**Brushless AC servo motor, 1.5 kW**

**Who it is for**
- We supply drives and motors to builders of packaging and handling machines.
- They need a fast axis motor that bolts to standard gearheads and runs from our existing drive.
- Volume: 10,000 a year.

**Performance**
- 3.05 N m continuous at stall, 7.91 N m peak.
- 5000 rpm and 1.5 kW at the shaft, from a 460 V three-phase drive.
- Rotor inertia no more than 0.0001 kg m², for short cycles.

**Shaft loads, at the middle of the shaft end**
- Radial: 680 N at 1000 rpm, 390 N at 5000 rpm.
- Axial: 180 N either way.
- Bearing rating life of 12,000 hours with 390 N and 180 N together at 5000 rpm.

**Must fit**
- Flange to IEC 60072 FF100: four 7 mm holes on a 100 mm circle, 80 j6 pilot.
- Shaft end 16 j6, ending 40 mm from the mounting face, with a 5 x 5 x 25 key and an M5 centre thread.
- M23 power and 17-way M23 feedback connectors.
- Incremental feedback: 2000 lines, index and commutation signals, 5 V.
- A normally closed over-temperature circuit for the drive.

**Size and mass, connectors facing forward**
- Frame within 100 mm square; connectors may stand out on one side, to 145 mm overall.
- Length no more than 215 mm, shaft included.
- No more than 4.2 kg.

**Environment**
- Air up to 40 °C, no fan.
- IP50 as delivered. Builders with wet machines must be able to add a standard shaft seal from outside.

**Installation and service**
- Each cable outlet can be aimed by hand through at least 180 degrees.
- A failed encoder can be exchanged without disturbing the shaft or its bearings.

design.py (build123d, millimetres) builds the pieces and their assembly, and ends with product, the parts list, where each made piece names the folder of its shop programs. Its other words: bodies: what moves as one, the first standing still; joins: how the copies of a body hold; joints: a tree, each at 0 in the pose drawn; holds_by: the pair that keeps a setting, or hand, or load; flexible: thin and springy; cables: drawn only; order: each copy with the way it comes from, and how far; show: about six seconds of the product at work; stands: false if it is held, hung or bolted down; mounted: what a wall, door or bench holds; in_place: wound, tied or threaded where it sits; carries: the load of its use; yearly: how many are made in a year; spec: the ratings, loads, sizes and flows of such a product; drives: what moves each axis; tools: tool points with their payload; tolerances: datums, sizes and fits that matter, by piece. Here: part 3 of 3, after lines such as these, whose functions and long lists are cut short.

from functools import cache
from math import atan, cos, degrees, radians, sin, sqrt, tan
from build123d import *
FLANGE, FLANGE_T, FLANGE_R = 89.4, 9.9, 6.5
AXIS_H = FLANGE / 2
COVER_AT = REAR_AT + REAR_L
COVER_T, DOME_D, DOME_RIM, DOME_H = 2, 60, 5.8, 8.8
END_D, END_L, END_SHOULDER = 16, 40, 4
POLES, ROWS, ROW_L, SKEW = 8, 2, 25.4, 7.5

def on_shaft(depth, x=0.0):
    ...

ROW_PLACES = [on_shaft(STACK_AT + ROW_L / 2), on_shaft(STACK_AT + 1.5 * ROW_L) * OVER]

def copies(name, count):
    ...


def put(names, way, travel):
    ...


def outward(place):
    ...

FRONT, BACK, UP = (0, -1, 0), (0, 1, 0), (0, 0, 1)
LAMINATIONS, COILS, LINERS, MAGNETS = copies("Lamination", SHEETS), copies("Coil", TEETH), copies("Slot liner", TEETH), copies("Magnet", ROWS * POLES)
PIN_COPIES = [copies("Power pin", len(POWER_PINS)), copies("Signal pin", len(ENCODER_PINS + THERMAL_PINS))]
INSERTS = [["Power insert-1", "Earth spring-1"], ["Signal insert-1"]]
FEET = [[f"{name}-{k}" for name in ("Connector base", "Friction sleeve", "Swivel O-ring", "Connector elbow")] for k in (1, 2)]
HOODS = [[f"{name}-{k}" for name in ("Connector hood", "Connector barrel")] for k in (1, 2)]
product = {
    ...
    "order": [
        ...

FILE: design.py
        {"group": "front", "steps": [
            {"put": ["Front end shield-1"]},
            put(["Front bearing outer ring-1", "Front bearing inner ring-1", "Front bearing seals-1"], FRONT, 30),
            put("Circlip-1", FRONT, 15),
            put("Front O-ring-1", BACK, 20)]},
        {"group": "rotor", "steps": [
            {"put": ["Shaft-1"]},
            put("Front balancing ring-1", BACK, 120),
            put("Rotor key-1", outward(on_shaft(0)), 10),
            put("Rotor hub-1", BACK, 120),
            put("Rotor hub-2", BACK, 95),
            *[put(magnet, outward(ROW_PLACES[k // POLES] * Rot(0, 0, SKEW / 2 + k * 360 / POLES)), 10) for k, magnet in enumerate(MAGNETS)],
            put("Balancing ring-1", BACK, 70),
            {"put": ["Rotor band-1"], "in_place": "wound"},
            put(["Rear bearing inner ring-1", "Rear bearing outer ring-1"], BACK, 50),
            put("@front", FRONT, 70)]},
        {"group": "rear", "steps": [{"put": ["Rear end shield-1"]}, put("Rear O-ring-1", FRONT, 10), put("Wave spring-1", FRONT, 20), put("Bearing O-ring-1", FRONT, 15)]},
        {"group": "cover", "steps": [{"put": ["Cover-1"]}, put("Cover O-ring-1", FRONT, 10)]},
        *[step for k in (0, 1) for step in (
            {"group": f"foot {k + 1}", "steps": [{"put": FEET[k]}, put(f"Base O-ring-{k + 1}", (0, 0, -1), 5)]},
            {"group": f"insert {k + 1}", "steps": [{"put": INSERTS[k]}, put(PIN_COPIES[k], BACK, 32)]},
            {"group": f"hood {k + 1}", "steps": [{"put": HOODS[k]}, put(f"@insert {k + 1}", FRONT, 35)]})],
        {"put": ["Housing-1"]},
        put("Stator pin-1", (0, 0, -1), 10),
        put("@stator", BACK, 90),
        {"put": ["Potting-1"], "in_place": "poured"},
        put("@rear", BACK, 15),
        put(copies("Body screw", 8)[4:], BACK, 50),
        # the magnets pull sideways: the rotor goes in between centres, the rear one on a quill through the rear end shield
        put("@rotor", FRONT, 155),
        put(copies("Body screw", 4), FRONT, 30),
        # the feet are screwed down while the hoods are off
        put("@foot 1", UP, 10),
        put("@foot 2", UP, 10),
        put(copies("Base screw", 8), UP, 40),
        put("@hood 1", FRONT, 35),
        put("@hood 2", FRONT, 35),
        put(copies("Hood screw", 2), UP, 15),
        put("Signal seal-1", FRONT, 15),
        put("Earth lug-1", BACK, 25),
        put("Earth washer-1", BACK, 25),
        put("Earth screw-1", BACK, 35),
        put(["Phase plug-1", "Thermal plug-1"], BACK, 35),
        {"put": ["Cable tie-1"], "in_place": "tied"},
        put(["Encoder body-1", "Encoder hub-1", "Encoder board-1", "Encoder flexure-1"], BACK, 30),
        put("Encoder washer-1", BACK, 10),
        put("Encoder nut-1", BACK, 10),
        {"put": ["Encoder plug-1"], "path": [[7, 0, 0], [0, 25, 0]]},
        # pin, keys and flat set the commutation within 2 degrees; the shaft is spun, and the body turned until its edges meet the back EMF's zeros, then locked
        put(copies("Flexure screw", 2), BACK, 30),
        put("@cover", BACK, 15),
        put(copies("Cover screw", 4), BACK, 10),
        put("Key-1", outward(on_shaft(0)), 10),
        put("Warning label-1", (-1, 0, 0), 5),
        put("Warning label-2", (1, 0, 0), 5),
        put("Rating label-1", (0, 0, -1), 5),
    ],
    "show": [
        {"move": {"shaft": 720}, "seconds": 1.5},
        {"move": {"shaft": 540}, "seconds": 0.7},
        {"move": {"power swivel": 180, "feedback swivel": 180}, "seconds": 1.2},
        {"move": {"shaft": -720}, "seconds": 1.6, "steady": True},
        {"move": {"power swivel": 0, "feedback swivel": 0, "shaft": 0}, "seconds": 1.2},
    ],
    "carries": [{"on": ["Shaft-1"], "newtons": 680}],  # radial, at 1000 rpm
    "stands": False,
    "mounted": ["Front end shield-1"],
    "spec": {
        "size": [FLANGE, END_L + COVER_AT + DOME_H, 132], "grams": 3700, "volts": 460, "watts": 1500, "ip": 50,  # three-phase, from the drive; watts at the shaft
        "mates": [["Front end shield-1", "PCD 100"], ["Shaft-1", "M5"]],
        "loads": [{"on": "Shaft-1", "newtons": 680, "way": [0, 0, -1], "at": [0, -END_L / 2, AXIS_H]}, {"on": "Shaft-1", "newtons": 180, "way": BACK, "at": [0, -END_L, AXIS_H]},
                  {"joint": "shaft", "newton_metres": 7.91}],
    },
}
